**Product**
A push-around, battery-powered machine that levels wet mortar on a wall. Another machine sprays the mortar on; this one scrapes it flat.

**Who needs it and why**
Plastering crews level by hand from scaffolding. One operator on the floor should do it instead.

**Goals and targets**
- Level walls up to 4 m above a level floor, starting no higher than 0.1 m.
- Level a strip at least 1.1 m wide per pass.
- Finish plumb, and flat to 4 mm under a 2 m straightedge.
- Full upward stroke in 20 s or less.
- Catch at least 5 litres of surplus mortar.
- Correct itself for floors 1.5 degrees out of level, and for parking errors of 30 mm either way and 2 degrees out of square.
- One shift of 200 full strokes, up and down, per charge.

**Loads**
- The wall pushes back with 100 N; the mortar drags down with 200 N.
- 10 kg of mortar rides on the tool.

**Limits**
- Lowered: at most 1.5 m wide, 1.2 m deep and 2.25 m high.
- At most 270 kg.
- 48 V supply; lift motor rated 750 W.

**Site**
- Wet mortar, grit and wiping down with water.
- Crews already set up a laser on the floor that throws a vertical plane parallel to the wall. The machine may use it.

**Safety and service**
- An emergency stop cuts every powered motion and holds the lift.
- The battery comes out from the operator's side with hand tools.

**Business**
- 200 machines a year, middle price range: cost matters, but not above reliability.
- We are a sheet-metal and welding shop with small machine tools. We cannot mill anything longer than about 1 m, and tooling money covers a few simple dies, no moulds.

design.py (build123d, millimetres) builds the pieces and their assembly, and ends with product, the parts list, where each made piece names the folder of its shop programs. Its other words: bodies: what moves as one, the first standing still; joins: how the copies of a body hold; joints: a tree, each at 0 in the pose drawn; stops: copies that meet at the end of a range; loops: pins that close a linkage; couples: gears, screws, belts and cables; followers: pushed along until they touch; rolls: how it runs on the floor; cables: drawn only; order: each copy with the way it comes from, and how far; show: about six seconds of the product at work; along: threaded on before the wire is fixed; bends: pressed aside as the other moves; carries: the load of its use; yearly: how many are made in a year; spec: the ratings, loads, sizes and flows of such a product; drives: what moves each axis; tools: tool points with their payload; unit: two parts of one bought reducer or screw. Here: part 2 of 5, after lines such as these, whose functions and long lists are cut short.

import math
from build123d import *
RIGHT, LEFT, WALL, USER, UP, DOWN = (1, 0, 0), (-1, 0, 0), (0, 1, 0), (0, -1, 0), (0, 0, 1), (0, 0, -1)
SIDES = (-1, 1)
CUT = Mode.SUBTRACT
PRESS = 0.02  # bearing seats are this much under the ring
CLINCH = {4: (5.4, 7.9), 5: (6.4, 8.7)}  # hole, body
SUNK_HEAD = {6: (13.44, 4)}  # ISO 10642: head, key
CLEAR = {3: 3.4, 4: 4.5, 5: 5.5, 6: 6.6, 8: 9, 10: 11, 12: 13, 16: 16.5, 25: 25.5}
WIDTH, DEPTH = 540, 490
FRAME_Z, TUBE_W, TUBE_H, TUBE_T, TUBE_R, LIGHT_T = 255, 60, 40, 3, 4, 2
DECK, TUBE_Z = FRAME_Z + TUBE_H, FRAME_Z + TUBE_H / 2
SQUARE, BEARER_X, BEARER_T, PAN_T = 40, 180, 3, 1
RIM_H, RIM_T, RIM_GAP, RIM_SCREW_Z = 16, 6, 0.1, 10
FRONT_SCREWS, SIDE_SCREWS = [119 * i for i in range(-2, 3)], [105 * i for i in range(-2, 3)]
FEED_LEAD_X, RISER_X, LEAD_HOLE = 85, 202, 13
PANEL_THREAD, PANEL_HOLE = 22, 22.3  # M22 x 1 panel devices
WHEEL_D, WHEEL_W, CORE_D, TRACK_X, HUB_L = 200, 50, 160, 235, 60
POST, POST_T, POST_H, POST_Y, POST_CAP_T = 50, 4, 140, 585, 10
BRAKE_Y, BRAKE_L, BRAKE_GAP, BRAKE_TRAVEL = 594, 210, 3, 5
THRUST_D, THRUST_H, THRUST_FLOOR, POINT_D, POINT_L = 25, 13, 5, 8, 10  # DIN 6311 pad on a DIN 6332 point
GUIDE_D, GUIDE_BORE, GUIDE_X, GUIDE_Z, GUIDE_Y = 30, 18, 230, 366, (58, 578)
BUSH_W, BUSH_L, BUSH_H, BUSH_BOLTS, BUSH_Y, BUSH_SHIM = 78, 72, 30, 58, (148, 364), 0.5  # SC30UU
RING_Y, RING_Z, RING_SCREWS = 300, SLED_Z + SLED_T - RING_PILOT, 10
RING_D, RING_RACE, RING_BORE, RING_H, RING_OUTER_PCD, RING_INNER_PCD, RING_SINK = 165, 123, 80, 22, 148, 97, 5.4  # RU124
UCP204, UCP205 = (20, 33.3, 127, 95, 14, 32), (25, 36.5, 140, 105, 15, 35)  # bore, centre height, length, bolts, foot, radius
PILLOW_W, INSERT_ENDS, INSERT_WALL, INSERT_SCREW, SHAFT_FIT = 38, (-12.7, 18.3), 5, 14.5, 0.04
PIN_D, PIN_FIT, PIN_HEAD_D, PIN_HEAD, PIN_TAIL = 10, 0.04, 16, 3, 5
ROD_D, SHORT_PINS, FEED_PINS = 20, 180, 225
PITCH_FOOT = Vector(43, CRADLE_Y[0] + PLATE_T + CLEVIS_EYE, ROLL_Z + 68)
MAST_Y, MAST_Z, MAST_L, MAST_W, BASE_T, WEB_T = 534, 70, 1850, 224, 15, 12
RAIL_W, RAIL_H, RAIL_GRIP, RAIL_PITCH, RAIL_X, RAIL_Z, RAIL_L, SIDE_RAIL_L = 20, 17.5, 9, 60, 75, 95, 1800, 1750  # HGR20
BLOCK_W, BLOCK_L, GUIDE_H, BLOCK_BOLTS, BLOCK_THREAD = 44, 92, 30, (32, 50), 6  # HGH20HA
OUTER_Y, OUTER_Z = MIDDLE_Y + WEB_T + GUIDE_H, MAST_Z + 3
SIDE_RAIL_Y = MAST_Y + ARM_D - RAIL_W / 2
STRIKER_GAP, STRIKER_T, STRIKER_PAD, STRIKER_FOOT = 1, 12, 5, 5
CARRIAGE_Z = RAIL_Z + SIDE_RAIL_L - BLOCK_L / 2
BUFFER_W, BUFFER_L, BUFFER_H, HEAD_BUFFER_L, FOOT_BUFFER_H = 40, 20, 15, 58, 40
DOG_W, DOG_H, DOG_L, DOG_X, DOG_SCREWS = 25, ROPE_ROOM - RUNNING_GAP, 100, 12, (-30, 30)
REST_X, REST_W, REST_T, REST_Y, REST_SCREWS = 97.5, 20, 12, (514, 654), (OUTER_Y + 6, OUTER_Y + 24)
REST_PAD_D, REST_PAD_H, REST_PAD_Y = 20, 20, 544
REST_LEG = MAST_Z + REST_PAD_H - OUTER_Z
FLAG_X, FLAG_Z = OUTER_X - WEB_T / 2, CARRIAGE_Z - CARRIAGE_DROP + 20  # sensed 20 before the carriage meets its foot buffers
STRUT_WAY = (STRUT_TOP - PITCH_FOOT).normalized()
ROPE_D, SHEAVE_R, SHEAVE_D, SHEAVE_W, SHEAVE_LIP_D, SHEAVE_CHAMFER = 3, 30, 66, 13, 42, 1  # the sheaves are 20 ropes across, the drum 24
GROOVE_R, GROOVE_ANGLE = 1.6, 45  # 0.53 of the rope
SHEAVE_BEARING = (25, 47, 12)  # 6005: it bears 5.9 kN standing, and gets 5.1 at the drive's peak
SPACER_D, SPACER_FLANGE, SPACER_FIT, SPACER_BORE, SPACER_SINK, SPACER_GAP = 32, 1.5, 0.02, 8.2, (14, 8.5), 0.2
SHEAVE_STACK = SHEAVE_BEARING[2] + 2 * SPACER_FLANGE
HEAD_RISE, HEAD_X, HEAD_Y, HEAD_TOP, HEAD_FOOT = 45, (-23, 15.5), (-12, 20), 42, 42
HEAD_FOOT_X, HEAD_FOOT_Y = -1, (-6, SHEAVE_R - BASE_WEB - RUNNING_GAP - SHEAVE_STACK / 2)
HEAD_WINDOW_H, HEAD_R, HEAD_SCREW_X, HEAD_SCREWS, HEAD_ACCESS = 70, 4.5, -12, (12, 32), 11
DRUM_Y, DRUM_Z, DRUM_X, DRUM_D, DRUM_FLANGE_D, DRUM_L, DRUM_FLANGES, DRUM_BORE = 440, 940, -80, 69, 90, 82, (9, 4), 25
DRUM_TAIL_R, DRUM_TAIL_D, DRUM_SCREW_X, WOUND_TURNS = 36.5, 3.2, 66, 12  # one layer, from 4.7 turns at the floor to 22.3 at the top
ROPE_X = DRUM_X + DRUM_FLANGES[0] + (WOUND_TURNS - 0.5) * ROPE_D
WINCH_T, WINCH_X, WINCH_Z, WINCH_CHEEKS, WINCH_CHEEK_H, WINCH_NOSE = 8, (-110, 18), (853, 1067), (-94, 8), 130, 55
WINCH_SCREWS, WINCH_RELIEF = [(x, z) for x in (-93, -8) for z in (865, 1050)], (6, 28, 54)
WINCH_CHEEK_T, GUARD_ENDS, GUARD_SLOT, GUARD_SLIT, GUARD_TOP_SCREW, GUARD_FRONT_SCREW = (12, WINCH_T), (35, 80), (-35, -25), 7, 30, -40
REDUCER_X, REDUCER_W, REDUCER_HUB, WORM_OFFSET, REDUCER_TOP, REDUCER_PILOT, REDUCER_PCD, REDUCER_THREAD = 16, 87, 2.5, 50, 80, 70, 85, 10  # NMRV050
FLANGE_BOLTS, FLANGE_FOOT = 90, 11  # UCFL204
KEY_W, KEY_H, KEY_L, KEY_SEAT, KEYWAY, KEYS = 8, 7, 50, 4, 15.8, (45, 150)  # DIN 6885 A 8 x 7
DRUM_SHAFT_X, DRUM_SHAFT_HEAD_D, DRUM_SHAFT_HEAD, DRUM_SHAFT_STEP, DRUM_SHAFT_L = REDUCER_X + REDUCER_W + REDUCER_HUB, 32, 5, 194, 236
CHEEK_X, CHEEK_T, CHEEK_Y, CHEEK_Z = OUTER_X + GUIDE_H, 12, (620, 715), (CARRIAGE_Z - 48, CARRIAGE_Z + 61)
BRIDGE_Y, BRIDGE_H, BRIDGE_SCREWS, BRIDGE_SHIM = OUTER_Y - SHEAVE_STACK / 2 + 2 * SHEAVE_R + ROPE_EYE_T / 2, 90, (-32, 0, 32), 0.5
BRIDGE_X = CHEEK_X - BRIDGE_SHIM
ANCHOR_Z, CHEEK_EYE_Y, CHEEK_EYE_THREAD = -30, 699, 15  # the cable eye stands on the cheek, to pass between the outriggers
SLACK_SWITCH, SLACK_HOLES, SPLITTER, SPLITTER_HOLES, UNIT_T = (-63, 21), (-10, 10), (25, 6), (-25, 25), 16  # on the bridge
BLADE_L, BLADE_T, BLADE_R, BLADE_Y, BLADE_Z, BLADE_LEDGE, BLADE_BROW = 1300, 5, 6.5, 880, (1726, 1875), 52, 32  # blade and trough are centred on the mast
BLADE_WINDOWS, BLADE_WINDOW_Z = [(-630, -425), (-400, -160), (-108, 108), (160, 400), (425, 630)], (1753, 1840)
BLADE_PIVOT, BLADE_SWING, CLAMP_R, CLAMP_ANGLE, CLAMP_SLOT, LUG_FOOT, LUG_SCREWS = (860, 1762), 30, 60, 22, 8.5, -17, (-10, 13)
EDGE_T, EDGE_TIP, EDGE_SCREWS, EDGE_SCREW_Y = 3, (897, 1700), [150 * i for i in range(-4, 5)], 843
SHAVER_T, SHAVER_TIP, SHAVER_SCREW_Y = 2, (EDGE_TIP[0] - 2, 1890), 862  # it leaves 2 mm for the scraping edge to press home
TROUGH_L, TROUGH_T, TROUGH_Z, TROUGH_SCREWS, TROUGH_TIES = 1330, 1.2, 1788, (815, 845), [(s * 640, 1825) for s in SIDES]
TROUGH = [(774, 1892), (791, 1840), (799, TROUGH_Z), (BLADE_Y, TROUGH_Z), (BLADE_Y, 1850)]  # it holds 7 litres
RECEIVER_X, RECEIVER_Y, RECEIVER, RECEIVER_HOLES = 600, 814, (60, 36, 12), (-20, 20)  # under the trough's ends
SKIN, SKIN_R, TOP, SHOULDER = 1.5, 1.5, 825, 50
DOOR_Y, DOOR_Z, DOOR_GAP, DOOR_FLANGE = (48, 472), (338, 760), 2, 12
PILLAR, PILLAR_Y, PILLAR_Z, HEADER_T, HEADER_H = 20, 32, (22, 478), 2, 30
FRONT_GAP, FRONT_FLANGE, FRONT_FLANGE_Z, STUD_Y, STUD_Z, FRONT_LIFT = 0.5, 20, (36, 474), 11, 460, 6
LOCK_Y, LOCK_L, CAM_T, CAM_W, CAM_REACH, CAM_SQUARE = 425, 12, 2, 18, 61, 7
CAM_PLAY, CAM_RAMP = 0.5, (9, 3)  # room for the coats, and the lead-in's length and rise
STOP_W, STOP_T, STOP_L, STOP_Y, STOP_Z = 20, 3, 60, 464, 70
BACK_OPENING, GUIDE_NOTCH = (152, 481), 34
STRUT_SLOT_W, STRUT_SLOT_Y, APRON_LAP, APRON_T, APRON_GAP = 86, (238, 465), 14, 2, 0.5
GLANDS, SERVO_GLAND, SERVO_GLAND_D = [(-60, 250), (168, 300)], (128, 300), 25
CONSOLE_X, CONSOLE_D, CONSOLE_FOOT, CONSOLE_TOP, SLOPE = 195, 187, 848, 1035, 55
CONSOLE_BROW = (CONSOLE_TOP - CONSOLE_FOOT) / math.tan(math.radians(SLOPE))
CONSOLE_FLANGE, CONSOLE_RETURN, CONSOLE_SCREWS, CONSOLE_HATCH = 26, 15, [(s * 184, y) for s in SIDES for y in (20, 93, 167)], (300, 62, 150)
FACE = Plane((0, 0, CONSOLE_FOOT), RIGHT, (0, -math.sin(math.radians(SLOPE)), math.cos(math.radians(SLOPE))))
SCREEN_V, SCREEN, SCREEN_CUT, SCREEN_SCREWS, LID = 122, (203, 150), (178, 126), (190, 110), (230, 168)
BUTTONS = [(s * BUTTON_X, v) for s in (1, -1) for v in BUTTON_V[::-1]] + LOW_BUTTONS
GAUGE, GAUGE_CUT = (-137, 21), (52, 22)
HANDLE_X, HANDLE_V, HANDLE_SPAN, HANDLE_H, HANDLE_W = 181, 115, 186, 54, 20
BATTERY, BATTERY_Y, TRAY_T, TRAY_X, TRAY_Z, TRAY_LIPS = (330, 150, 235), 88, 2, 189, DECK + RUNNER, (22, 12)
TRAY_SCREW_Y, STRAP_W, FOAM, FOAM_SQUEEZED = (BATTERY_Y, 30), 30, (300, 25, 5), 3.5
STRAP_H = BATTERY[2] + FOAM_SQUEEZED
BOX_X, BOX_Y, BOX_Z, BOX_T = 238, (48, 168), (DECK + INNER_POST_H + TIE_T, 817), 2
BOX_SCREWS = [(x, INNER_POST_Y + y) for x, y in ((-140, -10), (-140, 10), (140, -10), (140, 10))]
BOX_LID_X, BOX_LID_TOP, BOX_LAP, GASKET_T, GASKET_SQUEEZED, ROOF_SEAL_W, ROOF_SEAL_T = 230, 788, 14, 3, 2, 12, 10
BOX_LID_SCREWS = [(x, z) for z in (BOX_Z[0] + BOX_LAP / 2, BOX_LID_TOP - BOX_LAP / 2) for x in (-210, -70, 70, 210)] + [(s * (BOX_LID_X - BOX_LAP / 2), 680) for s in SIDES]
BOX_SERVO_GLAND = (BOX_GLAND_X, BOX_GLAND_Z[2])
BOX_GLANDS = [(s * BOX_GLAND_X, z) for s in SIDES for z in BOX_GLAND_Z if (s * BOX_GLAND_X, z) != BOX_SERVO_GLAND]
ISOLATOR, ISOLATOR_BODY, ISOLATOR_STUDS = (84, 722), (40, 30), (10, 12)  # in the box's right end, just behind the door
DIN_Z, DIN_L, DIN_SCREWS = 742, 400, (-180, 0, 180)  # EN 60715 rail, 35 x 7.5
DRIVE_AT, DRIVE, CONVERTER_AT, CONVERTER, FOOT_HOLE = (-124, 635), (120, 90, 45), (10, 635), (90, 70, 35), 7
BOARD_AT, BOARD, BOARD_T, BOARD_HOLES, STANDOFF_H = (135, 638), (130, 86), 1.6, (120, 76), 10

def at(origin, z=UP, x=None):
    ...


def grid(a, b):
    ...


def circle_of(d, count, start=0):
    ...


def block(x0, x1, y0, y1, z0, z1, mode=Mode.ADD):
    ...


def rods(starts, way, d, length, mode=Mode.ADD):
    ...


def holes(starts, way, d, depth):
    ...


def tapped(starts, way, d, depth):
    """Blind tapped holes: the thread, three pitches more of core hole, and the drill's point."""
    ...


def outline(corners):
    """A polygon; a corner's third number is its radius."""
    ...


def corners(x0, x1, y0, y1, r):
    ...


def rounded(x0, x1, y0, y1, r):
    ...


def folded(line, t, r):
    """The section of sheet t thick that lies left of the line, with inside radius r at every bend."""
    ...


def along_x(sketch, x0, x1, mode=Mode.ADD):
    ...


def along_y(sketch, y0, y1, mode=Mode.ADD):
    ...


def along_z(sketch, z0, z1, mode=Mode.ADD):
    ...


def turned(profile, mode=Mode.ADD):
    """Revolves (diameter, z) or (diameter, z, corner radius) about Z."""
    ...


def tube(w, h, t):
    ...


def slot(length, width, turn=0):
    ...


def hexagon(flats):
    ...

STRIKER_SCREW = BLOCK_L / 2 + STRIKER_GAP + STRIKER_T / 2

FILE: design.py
def striker_outline():
    x, gap, top = BLOCK_W / 2, RAIL_W / 2 + STRIKER_GAP, RAIL_H + STRIKER_GAP
    return [(x, GUIDE_H), (-x, GUIDE_H), (-x, STRIKER_FOOT), (-gap, STRIKER_FOOT), (-gap, top, 1), (gap, top, 1), (gap, STRIKER_FOOT), (x, STRIKER_FOOT)]


def make_striker():
    """Stands astride the rail ahead of a block, and takes the buffer's push, so that the block's end cap is never touched"""
    with BuildPart() as part:
        along_z(outline(striker_outline()), 0, STRIKER_T)
        tapped([(s * BLOCK_BOLTS[0] / 2, GUIDE_H, STRIKER_T / 2) for s in SIDES], USER, 5, 10)
    return part.part


def make_striker_pad():
    with BuildPart() as part:
        along_z(outline(striker_outline()), 0, STRIKER_PAD)
    return part.part


def make_lifting_dog():
    """One stands on the outer member and one on the middle one, between the rope's falls. Where they meet, the outer member takes the middle one along"""
    with BuildPart() as part:
        block(-DOG_W / 2, DOG_W / 2, 0, DOG_H, -DOG_L / 2, DOG_L / 2)
        with Locations(*[at((0, DOG_H, z), WALL) for z in DOG_SCREWS]):
            CounterSinkHole(CLEAR[6] / 2, SUNK_HEAD[6][0] / 2, DOG_H, counter_sink_angle=90)
    return part.part


def make_dog_pad():
    with BuildPart() as part:
        block(-DOG_W / 2, DOG_W / 2, 0, DOG_H, -STRIKER_PAD, 0)
    return part.part


def buffer(length, high):
    """It stands at a rail's end, on one M8 screw"""
    with BuildPart() as part:
        block(-BUFFER_W / 2, BUFFER_W / 2, 0, high, -length / 2, length / 2)
        holes([(0, 0, 0)], WALL, CLEAR[8], high)
    return part.part


def make_buffer():
    return buffer(BUFFER_L, BUFFER_H)


def make_head_buffer():
    return buffer(HEAD_BUFFER_L, BUFFER_H)


def make_foot_buffer():
    """High enough to meet the carriage's cheek"""
    return buffer(BUFFER_L, FOOT_BUFFER_H)


def make_rest_arm():
    """The outer member hangs by two of these on the base's top when it is down. Origin: the back edge of its foot."""
    back, front, top = REST_Y[0] - OUTER_Y, REST_Y[1] - OUTER_Y, REST_LEG + REST_T
    with BuildPart() as part:
        along_x(outline([(0, 0), (front, 0), (front, top), (back, top), (back, REST_LEG), (0, REST_LEG, 4)]), -REST_W / 2, REST_W / 2)
        holes([(0, y - OUTER_Y, 0) for y in REST_SCREWS], UP, CLEAR[5], top)
        holes([(0, REST_PAD_Y - OUTER_Y, REST_LEG)], UP, 6, REST_T)
    return part.part


def head_outline():
    low = -HEAD_RISE - HEAD_FOOT
    return [(HEAD_X[0], low, 3), (HEAD_FOOT_X, low, 3), (HEAD_FOOT_X, -HEAD_RISE, 6.5), (HEAD_X[1], -HEAD_RISE, 3), (HEAD_X[1], HEAD_TOP, 6), (HEAD_X[0], HEAD_TOP, 6)]


def make_head_bracket():
    """About the sheave's centre. It stands on its member's top, and its foot is screwed to a wall; the window's roof keeps the rope in the groove."""
    w = SHEAVE_STACK / 2
    with BuildPart() as part:
        along_y(outline(head_outline()), *HEAD_Y)
        for faces in zip(HEAD_Y, HEAD_FOOT_Y):
            block(*HEAD_X, *faces, -HEAD_RISE - HEAD_FOOT, -HEAD_RISE, CUT)
        along_y(rounded(-w, w, -HEAD_WINDOW_H / 2, HEAD_WINDOW_H / 2, HEAD_R), *HEAD_Y, CUT)
        holes([(HEAD_SCREW_X, HEAD_Y[0], -HEAD_RISE - z) for z in HEAD_SCREWS], WALL, CLEAR[6], HEAD_Y[1] - HEAD_Y[0])
        holes([(HEAD_X[1], 0, 0)], LEFT, SPACER_BORE, HEAD_X[1] - w)
        holes([(HEAD_X[0], 0, 0)], RIGHT, 8, -w - HEAD_X[0])
    return part.part


SHEAVE_ROOT = 2 * SHEAVE_R - ROPE_D


def sheave_rim():
    """From the bearing's side to the lip's."""
    w, c = SHEAVE_W / 2, SHEAVE_CHAMFER
    return [(SHEAVE_D - 2 * c, -w), (SHEAVE_D, c - w), (SHEAVE_D, w - c), (SHEAVE_D - 2 * c, w)]


def make_sheave():
    """The 6005 bearing is pressed in from below, up to the lip."""
    w, seat, half = SHEAVE_W / 2, SHEAVE_BEARING[1] - PRESS, math.radians(GROOVE_ANGLE / 2)
    apex = SHEAVE_ROOT + 2 * GROOVE_R * (1 - 1 / math.sin(half))
    mouth = (SHEAVE_D + 2 - apex) / 2 * math.tan(half)
    with BuildPart() as part:
        turned([(seat + 0.8, -w), *sheave_rim(), (SHEAVE_LIP_D, w), (SHEAVE_LIP_D, SHEAVE_BEARING[2] - w), (seat, SHEAVE_BEARING[2] - w), (seat, 0.4 - w)])
        turned([(apex, 0, GROOVE_R), (SHEAVE_D + 2, -mouth), (SHEAVE_D + 2, mouth)], CUT)
    return part.part


def spacer_profile():
    """From the seat's end to the flange's outer face."""
    seat, end = SHEAVE_BEARING[0] - SPACER_FIT, SHEAVE_STACK - SPACER_GAP
    return [(seat - 1, end), (seat, end - 0.5), (seat, SPACER_FLANGE), (SPACER_D, SPACER_FLANGE), (SPACER_D, 0)]


def make_sheave_spacer():
    """The sheave's axle. Its screw draws the flange against the bearing's inner ring, and that against a shim ring"""
    profile = spacer_profile()
    with BuildPart() as part:
        turned([(SPACER_BORE, profile[0][1]), *profile, (SPACER_BORE, 0)])
        holes([(0, 0, 0)], UP, *SPACER_SINK)
    return part.part


# ---------------------------------------------------------------- winch

def make_winch_back():
    with BuildPart() as part:
        along_y(rounded(*WINCH_X, WINCH_Z[0] - DRUM_Z, WINCH_Z[1] - DRUM_Z, 4), -WINCH_T, 0)
        holes([(x, 0, z - DRUM_Z) for x, z in WINCH_SCREWS], USER, CLEAR[8], WINCH_T)
    return part.part


def winch_cheek(t, bore, bolts, reliefs):
    """About the drum's axis."""
    back, h = MAST_Y - WINCH_T - DRUM_Y, WINCH_CHEEK_H / 2
    with BuildPart() as part:
        along_x(outline([(back, -h), (back, h), (-WINCH_NOSE, h, 8), (-WINCH_NOSE, -h, 8)]), 0, t)
        holes([(0, 0, 0)], RIGHT, bore, t)
        for s in reliefs:
            deep, near, far = WINCH_RELIEF
            along_x(rounded(back - deep, back + deep, *sorted((s * near, s * far)), 2), 0, t, CUT)
        holes([(0, y, z) for y, z in circle_of(REDUCER_PCD, 4, 45)], RIGHT, CLEAR[8], t)  # the reducer's screws, or the way to them
        if bolts:
            holes([(0, 0, s * bolts / 2) for s in SIDES], RIGHT, 10, t)
        tapped([(t / 2, GUARD_TOP_SCREW, h)], DOWN, 4, 8)
        tapped([(t / 2, -WINCH_NOSE, GUARD_FRONT_SCREW)], WALL, 4, 8)
    return part.part


def make_bearing_cheek():
    return winch_cheek(WINCH_CHEEK_T[0], DRUM_BORE + 7, FLANGE_BOLTS, SIDES)


def make_reducer_cheek():
    return winch_cheek(WINCH_CHEEK_T[1], REDUCER_PILOT + 0.3, 0, [])


GUARD_SCREW_X = [x + t / 2 for x, t in zip(WINCH_CHEEKS, WINCH_CHEEK_T)]


def make_drum_guard():
    """About the drum's axis. It keeps fingers out of the nip; the rope leaves by a slot, and a slit lets the guard on and off round it"""
    h = WINCH_CHEEK_H / 2
    with BuildPart() as part:
        along_x(folded([(GUARD_ENDS[0], -h), (-WINCH_NOSE, -h), (-WINCH_NOSE, h), (GUARD_ENDS[1], h)], SKIN, SKIN_R), WINCH_CHEEKS[0], REDUCER_X)
        along_z(rounded(DRUM_X + DRUM_FLANGES[0] - 2, DRUM_X + DRUM_L - DRUM_FLANGES[1] + 2, *GUARD_SLOT, 4), h, h + SKIN, CUT)
        block(ROPE_X - GUARD_SLIT / 2, ROPE_X + GUARD_SLIT / 2, GUARD_SLOT[1], GUARD_ENDS[1], h, h + SKIN, CUT)
        holes([(x, GUARD_TOP_SCREW, h) for x in GUARD_SCREW_X], UP, CLEAR[4], SKIN)
        holes([(x, -WINCH_NOSE, GUARD_FRONT_SCREW) for x in GUARD_SCREW_X], USER, CLEAR[4], SKIN)
    return part.part


def make_drum():
    """The rope's tail goes through the thick flange, where a set screw clamps it"""
    a, b = DRUM_FLANGES[0], DRUM_L - DRUM_FLANGES[1]
    with BuildPart() as part:
        turned([(DRUM_BORE + 1, 0), (DRUM_FLANGE_D, 0), (DRUM_FLANGE_D, a), (DRUM_D, a), (DRUM_D, b), (DRUM_FLANGE_D, b), (DRUM_FLANGE_D, DRUM_L),
                (DRUM_BORE + 1, DRUM_L), (DRUM_BORE, DRUM_L - 0.5), (DRUM_BORE, 0.5)])
        block(0, KEYWAY, -KEY_W / 2, KEY_W / 2, 0, DRUM_L, CUT)
        holes([(DRUM_TAIL_R, 0, 0)], UP, DRUM_TAIL_D, a)
        holes([(DRUM_FLANGE_D / 2, 0, a / 2)], LEFT, 5, DRUM_FLANGE_D / 2 - DRUM_TAIL_R)
        holes([(0, DRUM_D / 2, DRUM_SCREW_X)], USER, 8, DRUM_D / 2)
    return part.part


def drum_shaft_profile():
    d, journal = DRUM_BORE - SHAFT_FIT, UCP204[0] - SHAFT_FIT
    return [(journal - 2, DRUM_SHAFT_L), (journal, DRUM_SHAFT_L - 1), (journal, DRUM_SHAFT_STEP), (d - 2, DRUM_SHAFT_STEP), (d, DRUM_SHAFT_STEP - 1), (d, 0),
            (DRUM_SHAFT_HEAD_D, 0), (DRUM_SHAFT_HEAD_D, -DRUM_SHAFT_HEAD)]


def make_drum_shaft():
    """Origin under the head, which bears on the reducer's hollow shaft"""
    with BuildPart() as part:
        turned([(0, DRUM_SHAFT_L), *drum_shaft_profile(), (0, -DRUM_SHAFT_HEAD)])
        for z in KEYS:
            along_x(Pos(0, z) * slot(KEY_L, KEY_W, 90), DRUM_BORE / 2 - KEY_SEAT, DRUM_BORE, CUT)
    return part.part


# ---------------------------------------------------------------- carriage and blade

CLAMP_AT = Vector(-CLAMP_R, 0).rotate(Axis.Z, CLAMP_ANGLE)


def clamp_slot():
    ends = [CLAMP_AT.rotate(Axis.Z, -a) for a in (0, BLADE_SWING)]
    with BuildSketch() as sketch:
        Circle(CLAMP_R + CLAMP_SLOT / 2)
        Circle(CLAMP_R - CLAMP_SLOT / 2, mode=CUT)
        Polygon((0, 0), *[end * 2 for end in ends[::-1]], align=None, mode=Mode.INTERSECT)
        with Locations(*ends):
            Circle(CLAMP_SLOT / 2)
    return sketch.sketch


def cheek(cable):
    """Origin: the blade's pivot, in the middle of the plate. Its arm dips, to pass under the trough when the blade leans"""
    y, z = BLADE_PIVOT
    (back, front), (low, high), t = (v - y for v in CHEEK_Y), (v - z for v in CHEEK_Z), CHEEK_T / 2
    arm = [(-100, low, 20), (-72, -36, 10), (-40, -36, 8), (-25, -15, 8), (15, -15, 12), (15, 10, 10), (-4, 18, 12), (-68, -13, 8), (-104, 27, 20), (front, 64, 10)]
    with BuildPart() as part:
        along_x(outline([(back, low, 3), *arm, (front, high, 6), (back, high, 3)]), -t, t)
        holes([(-t, 0, 0)], RIGHT, 10, CHEEK_T)
        holes([(-t, CLAMP_AT.X, CLAMP_AT.Y)], RIGHT, 8, CHEEK_T)
        holes([(-t, SIDE_RAIL_Y + a - y, CARRIAGE_Z + b - z) for a, b in grid(*BLOCK_BOLTS) + [(s * BLOCK_BOLTS[0] / 2, STRIKER_SCREW) for s in SIDES]], RIGHT, CLEAR[5], CHEEK_T)
        holes([(-t, BRIDGE_Y + CHEEK_T / 2 - y, CARRIAGE_Z + b - z) for b in BRIDGE_SCREWS], RIGHT, CLEAR[6], CHEEK_T)
        if cable:
            tapped([(0, CHEEK_EYE_Y - y, high)], DOWN, 6, CHEEK_EYE_THREAD)
    return part.part


def make_left_cheek():
    return cheek(False)


def make_right_cheek():
    return cheek(True)


def make_carriage_bridge():
    with BuildPart() as part:
        block(-BRIDGE_X, BRIDGE_X, 0, CHEEK_T, -BRIDGE_H / 2, BRIDGE_H / 2)
        for s in SIDES:
            tapped([(s * BRIDGE_X, CHEEK_T / 2, z) for z in BRIDGE_SCREWS], (-s, 0, 0), 6, 15)
        holes([(-SHEAVE_R, 0, ANCHOR_Z), (FLAG_X, 0, 0)], WALL, 8, CHEEK_T)
        holes([(SLACK_SWITCH[0], 0, SLACK_SWITCH[1] + z) for z in SLACK_HOLES] + [(SPLITTER[0] + x, 0, SPLITTER[1]) for x in SPLITTER_HOLES], WALL, 3, CHEEK_T)
    return part.part


def make_bridge_shim():
    """Chosen at assembly, so that the carriage doesn't bind on its two rails"""
    with BuildPart() as part:
        block(-BRIDGE_SHIM / 2, BRIDGE_SHIM / 2, 0, CHEEK_T, -BRIDGE_H / 2, BRIDGE_H / 2)
        holes([(-BRIDGE_SHIM / 2, CHEEK_T / 2, z) for z in BRIDGE_SCREWS], RIGHT, CLEAR[6], BRIDGE_SHIM)
    return part.part


LUG_X = CHEEK_X - CHEEK_T / 2


def make_blade_lug():
    """About the blade's pivot. It carries blade and trough; the curved slot sets their angle"""
    front, back, top, t = BLADE_Y - BLADE_PIVOT[0], -CLAMP_R - 13, TROUGH_Z - BLADE_PIVOT[1], CHEEK_T / 2
    with BuildPart() as part:
        along_x(outline([(back, -36, 15), (-40, -36, 6), (-30, LUG_FOOT, 6), (front, LUG_FOOT), (front, top), (back, top, 10)]), -t, t)
        along_x(clamp_slot(), -t, t, CUT)
        holes([(-t, 0, 0)], RIGHT, 8, CHEEK_T)
        tapped([(0, front, z) for z in LUG_SCREWS], USER, 6, 15)
        tapped([(0, y - BLADE_PIVOT[0], top) for y in TROUGH_SCREWS], DOWN, 5, 10)
    return part.part


def make_blade_frame():
    """Origin: the middle of the ledge's underside, in the web's inner face. The ledge carries the scraping edge, the brow the shaving edge."""
    high = BLADE_Z[1] - BLADE_Z[0]
    with BuildPart() as part:
        along_x(folded([(BLADE_T - BLADE_LEDGE, 0), (BLADE_T, 0), (BLADE_T, high), (BLADE_T - BLADE_BROW, high)], BLADE_T, BLADE_R), -BLADE_L / 2, BLADE_L / 2)
        for a, b in BLADE_WINDOWS:
            along_y(rounded(a, b, BLADE_WINDOW_Z[0] - BLADE_Z[0], BLADE_WINDOW_Z[1] - BLADE_Z[0], 10), 0, BLADE_T, CUT)
        holes([(s * LUG_X, 0, BLADE_PIVOT[1] + z - BLADE_Z[0]) for s in SIDES for z in LUG_SCREWS], WALL, CLEAR[6], BLADE_T)
        holes([(x, y - BLADE_Y, z) for x in EDGE_SCREWS for y, z in ((EDGE_SCREW_Y, 0), (SHAVER_SCREW_Y, high - BLADE_T))], UP, CLEAR[5], BLADE_T)
        holes([(x, 0, z - BLADE_Z[0]) for x, z in TROUGH_TIES], WALL, CLEAR[5], BLADE_T)
    return part.part


def make_scraping_edge():
    """Same origin as the blade frame. The lip trails, so its lower edge sets the coat's thickness."""
    with BuildPart() as part:
        along_x(folded([(EDGE_TIP[0] - BLADE_Y, EDGE_TIP[1] - BLADE_Z[0]), (BLADE_T + 2, 0), (BLADE_T - BLADE_LEDGE, 0)], EDGE_T, EDGE_T), -BLADE_L / 2, BLADE_L / 2)
        for x in EDGE_SCREWS:
            along_z(Pos(x, EDGE_SCREW_Y - BLADE_Y) * slot(8, CLEAR[5], 90), -EDGE_T, 0, CUT)
    return part.part


def make_shaving_edge():
    """Origin: over the blade frame's, on the brow. It leads on the way up: the surplus that it peels off slides back over the brow and drops into the trough"""
    with BuildPart() as part:
        along_x(folded([(BLADE_T - BLADE_BROW, 0), (0, 0), (SHAVER_TIP[0] - BLADE_Y, SHAVER_TIP[1] - BLADE_Z[1])], SHAVER_T, SHAVER_T), -BLADE_L / 2, BLADE_L / 2)
        for x in EDGE_SCREWS:
            along_z(Pos(x, SHAVER_SCREW_Y - BLADE_Y) * slot(8, CLEAR[5], 90), 0, SHAVER_T, CUT)
    return part.part


TROUGH_LINE, TROUGH_R = [(y - BLADE_Y, z - TROUGH_Z) for y, z in TROUGH], 2


def make_trough():
    """Origin: the middle of the floor's edge at the blade. Its front wall lies against the blade's web, and reaches up under the brow."""
    with BuildPart() as part:
        along_x(folded(TROUGH_LINE, TROUGH_T, TROUGH_R), TROUGH_T - TROUGH_L / 2, TROUGH_L / 2 - TROUGH_T)
        holes([(s * LUG_X, y - BLADE_Y, 0) for s in SIDES for y in TROUGH_SCREWS], UP, CLEAR[5], TROUGH_T)
        holes([(s * RECEIVER_X + x, RECEIVER_Y - BLADE_Y, 0) for s in SIDES for x in RECEIVER_HOLES], UP, CLEAR[4], TROUGH_T)
        holes([(x, 0, z - TROUGH_Z) for x, z in TROUGH_TIES], USER, CLEAR[5], TROUGH_T)
    return part.part


def make_trough_end():
    rim, kink, heel, toe, lip = TROUGH_LINE
    with BuildPart() as part:
        along_x(outline([rim, kink, (*heel, TROUGH_R + TROUGH_T), (*toe, TROUGH_R + TROUGH_T), lip, (BLADE_T - BLADE_BROW, rim[1], 5)]), -TROUGH_T / 2, TROUGH_T / 2)
    return part.part


# ---------------------------------------------------------------- cabinet and console

CABINET_H = TOP - DECK


def make_cabinet_wrap():
    """Both sides and the top. Origin: the middle of the cabinet's lower front edge."""
    x = WIDTH / 2
    with BuildPart() as part:
        along_y(folded([(x, 0), (x, CABINET_H), (-x, CABINET_H), (-x, 0)], SKIN, SHOULDER - SKIN), 0, DEPTH - SKIN)
        along_x(rounded(*DOOR_Y, DOOR_Z[0] - DECK, DOOR_Z[1] - DECK, 2), -x, x, CUT)
        holes([(-x, DEPTH / 2 + y, RIM_SCREW_Z) for y in SIDE_SCREWS], RIGHT, CLEAR[5], WIDTH)
        holes([(-x, STUD_Y, STUD_Z)], RIGHT, 5, WIDTH)
        along_z(outline(hatch_outline()), CABINET_H - SKIN, CABINET_H, CUT)
        along_z(rounded(PITCH_FOOT.X - STRUT_SLOT_W / 2, PITCH_FOOT.X + STRUT_SLOT_W / 2, *STRUT_SLOT_Y, 8), CABINET_H - SKIN, CABINET_H, CUT)
        holes([(*p, CABINET_H) for p in CONSOLE_SCREWS], DOWN, CLEAR[5], SKIN)
        holes([(*p, CABINET_H) for p in GLANDS], DOWN, CLEAR[16], SKIN)
        holes([(*SERVO_GLAND, CABINET_H)], DOWN, CLEAR[SERVO_GLAND_D], SKIN)
    return part.part


def make_cabinet_front():
    """Lies before the wrap's edge. It hangs on two studs by hooked slots until it is lifted, and five screws hold its foot: it comes off for battery and wiring."""
    x, (low, high) = WIDTH / 2 - SKIN - FRONT_GAP, FRONT_FLANGE_Z
    seat, entry = STUD_Z - (CLEAR[5] - 5) / 2, STUD_Z - FRONT_LIFT
    with BuildPart() as part:
        along_y(outline([(-x, 0), (x, 0), (x, CABINET_H, SHOULDER), (-x, CABINET_H, SHOULDER)]), -SKIN, 0)
        for s in SIDES:
            block(s * (x - 4), s * x, -SKIN, 0, low - 2, high + 2, CUT)  # bend reliefs
        along_z(folded([(-x, FRONT_FLANGE), (-x, -SKIN), (x, -SKIN), (x, FRONT_FLANGE)], SKIN, SKIN_R), low, high)
        along_x(Pos(STUD_Y, (seat + entry) / 2) * slot(seat - entry + CLEAR[5], CLEAR[5], 90), -x, x, CUT)
        block(-x, x, STUD_Y, FRONT_FLANGE, entry - CLEAR[5] / 2, entry + CLEAR[5] / 2, CUT)
        holes([(u, 0, RIM_SCREW_Z) for u in FRONT_SCREWS], USER, CLEAR[5], SKIN)
    return part.part


def make_hinge_pillar():
    """Stiffens the wrap beside the door, and carries the hinges"""
    with BuildPart() as part:
        along_z(tube(PILLAR, PILLAR, LIGHT_T), *PILLAR_Z)
    return part.part


def make_cabinet_header():
    """Ties the two pillars under the wrap's top, where the console's handles bear on it"""
    x, top, foot, r = WIDTH / 2 - SKIN, CABINET_H - SKIN, PILLAR_Z[1], SHOULDER - SKIN
    half = [(x - HEADER_H, top - HEADER_H, r - HEADER_H), (x - HEADER_H, foot), (x, foot), (x, top, r)]
    with BuildPart() as part:
        along_y(outline(half + [(-p[0], *p[1:]) for p in half[::-1]]), -HEADER_T / 2, HEADER_T / 2)
    return part.part


def make_cabinet_back():
    """Notched from below for the cradle and the guide shafts; the electrics have a sealed box of their own"""
    x = WIDTH / 2
    with BuildPart() as part:
        along_y(outline([(-x, 0), (x, 0), (x, CABINET_H, SHOULDER), (-x, CABINET_H, SHOULDER)]), 0, SKIN)
        along_y(rounded(-BACK_OPENING[0], BACK_OPENING[0], -20, BACK_OPENING[1] - DECK, 15), 0, SKIN, CUT)
        for s in SIDES:
            along_y(Pos(s * GUIDE_X, 0) * slot(2 * (GUIDE_Z - DECK) + GUIDE_NOTCH, GUIDE_NOTCH, 90), 0, SKIN, CUT)
    return part.part


def make_door():
    """The right door, about the middle of its outer face at the lock; the left one is the same, upside down."""
    h = (DOOR_Z[1] - DOOR_Z[0]) / 2 - DOOR_GAP
    with BuildPart() as part:
        along_y(folded([(-DOOR_FLANGE, -h), (0, -h), (0, h), (-DOOR_FLANGE, h)], SKIN, SKIN_R), DOOR_Y[0] + DOOR_GAP - LOCK_Y, DOOR_Y[1] - DOOR_GAP - LOCK_Y)
        holes([(0, 0, 0)], LEFT, PANEL_HOLE, SKIN)
    return part.part


def make_door_stop():
    """Angle welded behind the edge of the opening"""
    with BuildPart() as part:
        along_z(outline([(0, 0), (STOP_W, 0), (STOP_W, STOP_T), (STOP_T, STOP_T), (STOP_T, STOP_W), (0, STOP_W)]), 0, STOP_L)
    return part.part


def make_latch_cam():
    """Origin: its seat on the lock's spindle. It is cranked out to the cabinet's inner face; its tip is bent back, and draws a door in that stands proud"""
    crank = LOCK_L - SKIN - CAM_PLAY
    with BuildPart() as part:
        along_z(folded([(0, -10), (0, 22), (crank, 38), (crank, CAM_REACH - CAM_RAMP[0]), (crank - CAM_RAMP[1], CAM_REACH)], CAM_T, CAM_T), -CAM_W / 2, CAM_W / 2)
        block(-CAM_T, 0, -CAM_SQUARE / 2, CAM_SQUARE / 2, -CAM_SQUARE / 2, CAM_SQUARE / 2, CUT)
    return part.part


STRUT_AT_TOP = PITCH_FOOT + STRUT_WAY * ((TOP + APRON_T / 2 - PITCH_FOOT.Z) / STRUT_WAY.Z)


def make_apron():
    """One of two rubber lips that shut the slot round the parked strut, and give way as it travels"""
    x, (a, b), notch = STRUT_SLOT_W / 2 + APRON_LAP, (y - round(STRUT_AT_TOP.Y) for y in STRUT_SLOT_Y), SQUARE / 2 + APRON_GAP
    with BuildPart() as part:
        along_z(outline([(APRON_GAP, a - APRON_LAP), (x, a - APRON_LAP, 10), (x, b + APRON_LAP, 10), (APRON_GAP, b + APRON_LAP)]), -APRON_T / 2, APRON_T / 2)
        along_z(rounded(-notch, notch, -notch - 1, notch + 1, 2), -APRON_T / 2, APRON_T / 2, CUT)
    return part.part


CONSOLE_LINE = [(CONSOLE_D, CONSOLE_TOP - TOP - CONSOLE_RETURN), (CONSOLE_D, CONSOLE_TOP - TOP), (CONSOLE_BROW, CONSOLE_TOP - TOP), (0, CONSOLE_FOOT - TOP), (0, 0)]
HANDLE_SCREWS = [(x, HANDLE_V + v) for x, v in grid(2 * HANDLE_X, HANDLE_SPAN)]


def make_console_shell():
    """Origin: the middle of its lower front edge."""
    with BuildPart() as part:
        along_x(folded(CONSOLE_LINE, SKIN, SKIN_R), SKIN - CONSOLE_X, CONSOLE_X - SKIN)
        with BuildSketch(Plane(FACE.origin - Vector(0, 0, TOP), RIGHT, FACE.z_dir)):
            with Locations((0, SCREEN_V)):
                RectangleRounded(*SCREEN_CUT, 2)
                with Locations(*grid(*SCREEN_SCREWS)):
                    Circle(CLEAR[4] / 2)
            with Locations(*BUTTONS):
                Circle(PANEL_HOLE / 2)
            with Locations(*HANDLE_SCREWS):
                Circle(CLINCH[5][0] / 2)
            with Locations(GAUGE):
                Rectangle(*GAUGE_CUT)
        extrude(amount=-SKIN, mode=CUT)
    return part.part


def make_console_back():
    with BuildPart() as part:
        block(SKIN - CONSOLE_X, CONSOLE_X - SKIN, -SKIN, 0, 0, CONSOLE_LINE[0][1])
    return part.part


def make_right_console_cheek():
    """Origin: the lower front corner of its outer face. The flange takes three clinch nuts"""
    knee = SKIN + SKIN_R
    with BuildPart() as part:
        along_x(outline([(CONSOLE_D, knee + 1), (*CONSOLE_LINE[1], knee), (*CONSOLE_LINE[2], knee), (*CONSOLE_LINE[3], knee), (0, knee + 1)]), -SKIN, 0)
        along_y(folded([(-CONSOLE_FLANGE, 0), (0, 0), (0, 2 * knee)], SKIN, SKIN_R), 2, CONSOLE_D - 2)
        holes([(x - CONSOLE_X, y, 0) for x, y in CONSOLE_SCREWS if x > 0], UP, CLINCH[5][0], SKIN)
    return part.part


def make_left_console_cheek():
    with BuildPart() as part:
        add(make_right_console_cheek())
        mirror(about=Plane.YZ, mode=Mode.REPLACE)
    return part.part


# ---------------------------------------------------------------- battery and electrical box

def make_battery_tray():
    """With its four screws out, it is drawn forward by its front lip, battery and all."""
    y = BATTERY[1] / 2 + TRAY_T + 2
    with BuildPart() as part:
        along_x(folded([(-y, TRAY_LIPS[0]), (-y, 0), (y, 0), (y, TRAY_LIPS[1])], TRAY_T, TRAY_T), -TRAY_X, TRAY_X)
        holes([(s * BEARER_X, v - BATTERY_Y, 0) for s in SIDES for v in TRAY_SCREW_Y], UP, CLEAR[4], TRAY_T)
    return part.part


def make_battery_strap():
    x, z = BATTERY[0] / 2 + 2, STRAP_H
    with BuildPart() as part:
        along_y(folded([(-TRAY_X, 0), (-x, 0), (-x, z), (x, z), (x, 0), (TRAY_X, 0)], TRAY_T, TRAY_T), -STRAP_W / 2, STRAP_W / 2)
        holes([(s * BEARER_X, 0, 0) for s in SIDES], UP, CLEAR[4], TRAY_T)
    return part.part


def unit_feet(centre, size):
    return [(centre[0] + s * (size[0] / 2 + FOOT_HOLE), centre[1]) for s in SIDES]


UNIT_SCREWS = unit_feet(DRIVE_AT, DRIVE) + unit_feet(CONVERTER_AT, CONVERTER)
PLATE_NUTS = UNIT_SCREWS + [(x, DIN_Z) for x in DIN_SCREWS]
BOARD_SCREWS = [(BOARD_AT[0] + x, BOARD_AT[1] + z) for x, z in grid(*BOARD_HOLES)]
STANDOFF_HOLE = 4.2


BOX_H, BOX_D = BOX_Z[1] - BOX_Z[0], BOX_Y[1] - BOX_Y[0] - BOX_T

def make_electrical_plate():
    """Back, floor and roof of the sealed box. Origin: the middle of the back's lower edge; Y runs toward the lid."""
    def through(d, spots):
        holes([(x, 0, z - BOX_Z[0]) for x, z in spots], WALL, d, BOX_T)

    with BuildPart() as part:
        along_x(folded([(BOX_D, BOX_H), (0, BOX_H), (0, 0), (BOX_D, 0)], BOX_T, BOX_T), BOX_T - BOX_X, BOX_X - BOX_T)
        along_z(outline([(-x, BOX_Y[1] - y, r) for x, y, r in hatch_outline()]), BOX_H - BOX_T, BOX_H, CUT)
        holes([(x, BOX_Y[1] - y, 0) for x, y in BOX_SCREWS], UP, CLEAR[5], BOX_T)
        through(CLINCH[4][0], PLATE_NUTS)
        through(STANDOFF_HOLE, BOARD_SCREWS)
        through(CLEAR[16], [(-x, z) for x, z in BOX_GLANDS])
        through(CLEAR[SERVO_GLAND_D], [(-BOX_SERVO_GLAND[0], BOX_SERVO_GLAND[1])])
    return part.part


def make_box_end():
    with BuildPart() as part:
        along_x(outline([(0, 0, 2 * BOX_T), (BOX_D, 0), (BOX_D, BOX_H), (0, BOX_H, 2 * BOX_T)]), -BOX_T / 2, BOX_T / 2)
    return part.part


def make_isolator_end():
    with BuildPart() as part:
        add(make_box_end())
        holes([(-BOX_T / 2, BOX_Y[1] - ISOLATOR[0], ISOLATOR[1] - BOX_Z[0])], RIGHT, PANEL_HOLE, BOX_T)
    return part.part


def lid_outline(inset=0):
    return corners(inset - BOX_LID_X, BOX_LID_X - inset, inset, BOX_LID_TOP - BOX_Z[0] - inset, 6)


def lid_holes(d, y, deep):
    holes([(x, y, z - BOX_Z[0]) for x, z in BOX_LID_SCREWS], WALL, d, deep)


def make_box_front():
    """The frame that the lid seals on; the opening stays under the cabinet's header."""
    with BuildPart() as part:
        block(-BOX_X, BOX_X, 0, BOX_T, 0, BOX_H)
        along_y(outline(lid_outline(BOX_LAP)), 0, BOX_T, CUT)
        lid_holes(CLINCH[4][0], 0, BOX_T)
    return part.part


def make_box_lid():
    with BuildPart() as part:
        along_y(outline(lid_outline()), -BOX_T, 0)
        lid_holes(CLEAR[4], -BOX_T, BOX_T)
    return part.part


def make_lid_gasket():
    with BuildPart() as part:
        along_y(outline(lid_outline()), 0, GASKET_T)
        along_y(outline(lid_outline(BOX_LAP)), 0, GASKET_T, CUT)
        lid_holes(CLEAR[4], 0, GASKET_T)
    return part.part


def hatch_outline(lap=0):
    x, (a, b) = CONSOLE_HATCH[0] / 2, CONSOLE_HATCH[1:]
    return corners(-x - lap, x + lap, a - lap, b + lap, 10 + lap)


def make_roof_seal():
    """One is squeezed between the box and the cabinet's top, round the hatch through which the console's leads come down.
    The other is glued on top as the hatch's kerb, against water that creeps under the console"""
    with BuildPart() as part:
        along_z(outline(hatch_outline(ROOF_SEAL_W)), 0, ROOF_SEAL_T)
        along_z(outline(hatch_outline()), 0, ROOF_SEAL_T, CUT)
    return part.part


def make_driver_board():
    """Four H-bridges for the electric cylinders."""
    with BuildPart() as part:
        along_z(rounded(-BOARD[0] / 2, BOARD[0] / 2, -BOARD[1] / 2, BOARD[1] / 2, 2), 0, BOARD_T)
        holes([(x, y, 0) for x, y in grid(*BOARD_HOLES)], UP, 3.2, BOARD_T)
    return part.part


# ---------------------------------------------------------------- standard parts

CAP_HEAD = {3: (5.5, 2.5), 4: (7, 3), 5: (8.5, 4), 6: (10, 5), 8: (13, 6), 10: (16, 8)}  # head, key
BUTTON_HEAD = {3: (5.7, 2), 4: (7.6, 2.5), 5: (9.5, 3), 6: (10.5, 4), 8: (14, 5), 10: (17.5, 6)}
LOCK_NUT = {5: (8, 4.7, 6.2), 10: (16, 8.4, 11.4), 12: (18, 10.8, 14.4), 16: (24, 14.8, 19.6)}  # flats, hexagon, overall


def cap_screw(d, length):
    head, key = CAP_HEAD[d]
    with BuildPart() as part:
        turned([(0, -length), (d, -length), (d, 0), (head, 0), (head, d), (0, d)])
        along_z(hexagon(key), 0.45 * d, d, CUT)
    return part.part


def button_screw(d, length):
    head, key = BUTTON_HEAD[d]
    with BuildPart() as part:
        turned([(0, -length), (d, -length), (d, 0), (head, 0), (head, 0.08 * d), (0.8 * head, 0.33 * d), (0.42 * head, 0.55 * d), (0, 0.55 * d)])
        along_z(hexagon(key), 0.22 * d, d, CUT)
    return part.part


def sunk_screw(d, length):
    head, key = SUNK_HEAD[d]
    with BuildPart() as part:
        turned([(0, -length), (d, -length), (d, (d - head) / 2), (head, 0), (0, 0)])
        along_z(hexagon(key), -0.4 * d, 0, CUT)
    return part.part


def set_screw(d, length):
    with BuildPart() as part:
        turned([(0, -length), (d - 1.2, -length), (d, 0.6 - length), (d, 0), (0, 0)])
        along_z(hexagon(d / 2), -0.6 * d, 0, CUT)
    return part.part


def nut(d, flats, high, overall=0):
    with BuildPart() as part:
        along_z(hexagon(flats), 0, high)
        if overall:
            rods([(0, 0, high)], UP, 0.9 * flats, overall - high)
        holes([(0, 0, 0)], UP, d, max(high, overall))
    return part.part


def ring(bore, outside, high):
    with BuildPart() as part:
        turned([(bore, 0), (outside, 0), (outside, high), (bore, high)])
    return part.part


def bearing_rings(bore, outside, wide):
    race = bore + 0.32 * (outside - bore)
    with BuildPart() as inner:
        turned([(bore, 0, 0.5), (race, 0), (race, wide), (bore, wide, 0.5)])
    with BuildPart() as outer:
        turned([(race + 0.1, 0), (outside, 0, 0.3), (outside, wide, 0.3), (race + 0.1, wide)])
    return inner.part, outer.part


def open_ring(bore, outside, high, gap):
    with BuildPart() as part:
        turned([(bore, 0), (outside, 0), (outside, high), (bore, high)])
        block(0, outside, -gap / 2, gap / 2, 0, high, CUT)
    return part.part


def make_clinch_nut(d):
    hole, body = CLINCH[d]
    with BuildPart() as part:
        turned([(d, -0.9), (hole, -0.9), (hole, 0), (body, 0), (body, 2), (d, 2)])
    return part.part


def make_stud():
    with BuildPart() as part:
        turned([(0, 0), (5, 0), (5, 7.4), (3.8, 8), (0, 8)])
    return part.part


def dowel(d, length):
    with BuildPart() as part:
        turned([(0, 0), (0.8 * d, 0), (d, 0.1 * d), (d, length - 0.1 * d), (0.8 * d, length), (0, length)])
    return part.part


def make_foam_tape():
    with BuildPart() as part:
        block(-FOAM[0] / 2, FOAM[0] / 2, -FOAM[1] / 2, FOAM[1] / 2, -FOAM[2], 0)
    return part.part


def make_gland(d, flats, high, cable):
    with BuildPart() as part:
        along_z(hexagon(flats), 0, 3.5)
        turned([(0, -8), (d, -8), (d, 5.5), (flats * 1.11, 5.5), (flats * 1.11, high - 5), (0.95 * d, high), (0, high)])
        holes([(0, 0, -8)], UP, cable, high + 8)
    return part.part


def make_grommet():
    """For a wall TUBE_T thick, whose outer face is z = 0"""
    with BuildPart() as part:
        turned([(8, 1.5), (LEAD_HOLE + 3, 1.5), (LEAD_HOLE + 3, 0), (LEAD_HOLE, 0), (LEAD_HOLE, -TUBE_T), (LEAD_HOLE + 2, -TUBE_T), (LEAD_HOLE, -TUBE_T - 2), (8, -TUBE_T - 2)])
    return part.part


def make_post_plug():
    """Blind grommet for the outer post's wall, whose outer face is z = 0"""
    with BuildPart() as part:
        turned([(0, 1.5), (GUIDE_D + 4, 1.5), (GUIDE_D + 4, 0), (GUIDE_D, 0), (GUIDE_D, -POST_T), (GUIDE_D + 2, -POST_T), (GUIDE_D, -POST_T - 2),
                (GUIDE_D - 4, -POST_T - 2), (GUIDE_D - 4, 0), (0, 0)])
    return part.part


def make_rest_pad():
    """Origin: the root of its stud."""
    with BuildPart() as part:
        turned([(0, -REST_PAD_H), (REST_PAD_D, -REST_PAD_H, 2), (REST_PAD_D, 0), (6, 0), (6, 10), (0, 10)])
    return part.part


def make_key():
    with BuildPart() as part:
        along_x(slot(KEY_L - 0.1, KEY_W - 0.02, 90), 0, KEY_H)
    return part.part


def make_shoulder_screw():
    """ISO 7379: shoulder 10 x 12, thread M8."""
    with BuildPart() as part:
        turned([(0, -CHEEK_T - 13), (8, -CHEEK_T - 13), (8, -CHEEK_T), (9.97, -CHEEK_T), (9.97, 0), (16, 0), (16, 7), (0, 7)])
        along_z(hexagon(5), 3, 7, CUT)
    return part.part


def make_eye_bolt():
    with BuildPart() as part:
        with Locations(at((0, 0, 17), RIGHT)):
            Torus(12, 3)
        turned([(0, -12), (6, -12), (6, 0), (14, 0), (12, 5), (0, 5)])
    return part.part


# ---------------------------------------------------------------- bought units

def make_tyre():
    w = WHEEL_W / 2
    with BuildPart() as part:
        turned([(CORE_D, -w), (WHEEL_D, -w, 17), (WHEEL_D, w, 17), (CORE_D, w)])
    return part.part


def make_wheel_core():
    """Dished both sides, with two rings; its ball bearings are in the hub."""
    w = WHEEL_W / 2
    side = [(CORE_D, w), (148, w), (140, w - 8), (126, w - 8), (122, w - 4), (114, w - 4), (108, w - 11), (90, w - 11), (86, w - 6), (78, w - 6), (72, w - 12), (56, w - 12), (50, w), (20.1, w)]
    with BuildPart() as part:
        turned(side + [(d, -z) for d, z in side[::-1]])
    return part.part


def make_wheel_sleeve():
    w, h = WHEEL_W / 2 + 0.1, HUB_L / 2
    with BuildPart() as part:
        turned([(10.2, -h), (26, -h), (26, -w), (20, -w), (20, w), (26, w), (26, h), (10.2, h)])
    return part.part


def make_brake_screw():
    """Parking brake: a knob screw whose pad is run down onto the tyre. Origin under the knob."""
    point = [(POINT_D - 2, 0), (POINT_D, 1), (POINT_D, 4), (POINT_D - 1, 4.5), (POINT_D - 1, POINT_L), (12, POINT_L)]
    with BuildPart() as part:
        turned([(0, -BRAKE_L), *[(d, z - BRAKE_L) for d, z in point], (12, 0), (18, 0), (18, 5), (32, 7), (32, 16, 3), (0, 16)])
        holes([(x, y, 4) for x, y in circle_of(36, 6)], UP, 10, 13)
    return part.part


def make_thrust_pad():
    """Snaps over the screw's point. Origin: the floor of its hole"""
    top = THRUST_H - THRUST_FLOOR
    with BuildPart() as part:
        turned([(0, -THRUST_FLOOR), (THRUST_D, -THRUST_FLOOR, 1), (THRUST_D, -1), (13, 2), (11, top), (POINT_D + 0.2, top), (POINT_D - 0.7, top - 2), (POINT_D - 0.7, 4.6), (POINT_D + 0.2, 4.1), (POINT_D + 0.2, 0), (0, 0)])
    return part.part


def make_guide_shaft():
    d, length = GUIDE_D - 0.03, GUIDE_Y[1] - GUIDE_Y[0]
    with BuildPart() as part:
        turned([(GUIDE_BORE, 0), (d - 2, 0), (d, 1), (d, length - 1), (d - 2, length), (GUIDE_BORE, length)])
    return part.part


def make_linear_bush():
    """Its bore runs along Y; the mounting face looks to -X."""
    with BuildPart() as part:
        w = BUSH_W / 2
        along_y(outline([(-BUSH_H, -w), (-10, -w), (-10, -w + 6), (19, -w + 6), (29.5, -20), (29.5, 20), (19, w - 6), (-10, w - 6), (-10, w), (-BUSH_H, w)]), -BUSH_L / 2, BUSH_L / 2)
        holes([(0, -BUSH_L / 2, 0)], WALL, GUIDE_D + 0.03, BUSH_L)
        holes([(-BUSH_H, y, z) for y, z in grid(BUSH_BOLTS, BUSH_BOLTS)], RIGHT, 8, 18)
    return part.part


def ring_race(play):
    d, mid = RING_RACE + play, RING_H / 2
    return [(d, 0), (d, mid - 4), (d + 8, mid), (d, mid + 4), (d, RING_H)]


def make_slewing_outer():
    with BuildPart() as part:
        turned([*ring_race(0.2), (RING_D, RING_H), (RING_D, 0)])
        holes([(x, y, 0) for x, y in circle_of(RING_OUTER_PCD, RING_SCREWS)], UP, 5.4, RING_H)
        holes([(x, y, RING_H) for x, y in circle_of(RING_OUTER_PCD, RING_SCREWS)], DOWN, 9.5, RING_SINK)
    return part.part


def make_slewing_inner():
    with BuildPart() as part:
        turned([*ring_race(0), (RING_BORE, RING_H), (RING_BORE, 0)])
        holes([(x, y, 0) for x, y in circle_of(RING_INNER_PCD, RING_SCREWS)], UP, 5, RING_H)
    return part.part


def insert_race(bore, play):
    d = bore + 2 * INSERT_WALL + play
    return [(d, INSERT_ENDS[0]), (d, -4), (d + 6, 0), (d, 4), (d, INSERT_ENDS[1])]


def make_insert(bore):
    with BuildPart() as part:
        turned([(bore, INSERT_ENDS[0]), *insert_race(bore, 0), (bore, INSERT_ENDS[1])])
        holes([(0, 0, INSERT_SCREW)], WALL, 5, bore)
    return part.part


def make_pillow_block(bore, centre, length, bolts, foot, radius):
    """The shaft runs along Z; the foot lies at -Y."""
    with BuildPart() as part:
        along_y(rounded(-length / 2, length / 2, -PILLOW_W / 2, PILLOW_W / 2, 8), -centre, foot - centre)
        along_z(outline([(-bolts / 2 + 11, foot - centre - 1), (bolts / 2 - 11, foot - centre - 1), (radius - 3, 5), (3 - radius, 5)]), -8, 8)
        turned([(0, -11.5), (2 * radius, -11.5, 3), (2 * radius, 11.5, 3), (0, 11.5)])
        for s in SIDES:
            holes([(0, 0, s * 11.5)], (0, 0, -s), bore + 27, 3)
        turned([(0, INSERT_ENDS[0]), *insert_race(bore, 0.1), (0, INSERT_ENDS[1])], CUT)
        holes([(s * bolts / 2, -centre, 0) for s in SIDES], WALL, 13, foot)
    return part.part


FLANGE_CENTRE = 17.5


def make_flange_bearing():
    """Origin: the middle of its insert; the oval flange lies at -Z."""
    bore = UCP204[0]
    with BuildPart() as part:
        along_z(outline([(-82, 0, 11), (0, -33, 30), (82, 0, 11), (0, 33, 30)]), -FLANGE_CENTRE, FLANGE_FOOT - FLANGE_CENTRE)
        turned([(0, -10), (58, -10), (58, 8, 3), (0, 8)])
        turned([(0, -FLANGE_CENTRE), (bore + 2 * INSERT_WALL + 0.1, -FLANGE_CENTRE), *insert_race(bore, 0.1)[1:], (0, INSERT_ENDS[1])], CUT)
        holes([(s * FLANGE_BOLTS / 2, 0, -FLANGE_CENTRE) for s in SIDES], UP, 12, FLANGE_FOOT)
    return part.part


def make_cylinder(closed, stroke):
    """About its rear eye, whose pin runs along X; motor and spur gears lie beside the tube. Closed: from eye to eye, drawn in."""
    nose = closed - 28
    with BuildPart() as part:
        along_x(outline([(-10, -10, 9), (10, -10, 9), (10, 22), (-10, 22)]), -10.5, 10.5)
        along_z(Pos(19, 0) * slot(74, 36), 20, 50)
        rods([(0, 0, 50)], UP, 32, nose - 50)
        rods([(38, 0, 50)], UP, 35, 75)
        holes([(-11, 0, 0)], RIGHT, PIN_D, 22)
        holes([(0, 0, 52)], UP, 26, stroke + 25)
        holes([(0, 0, 52)], UP, ROD_D + 0.05, nose)
    return part.part


def make_cylinder_rod(closed):
    """About its eye; the nut of the trapezoidal screw is at its inner end."""
    inner = 52 - closed
    with BuildPart() as part:
        turned([(0, inner), (25.9, inner), (25.9, inner + 25), (ROD_D - 0.04, inner + 25), (ROD_D - 0.04, 9), (ROD_D - 2, 10), (0, 10)])
        holes([(-ROD_D / 2, 0, 0)], RIGHT, PIN_D, ROD_D)
    return part.part
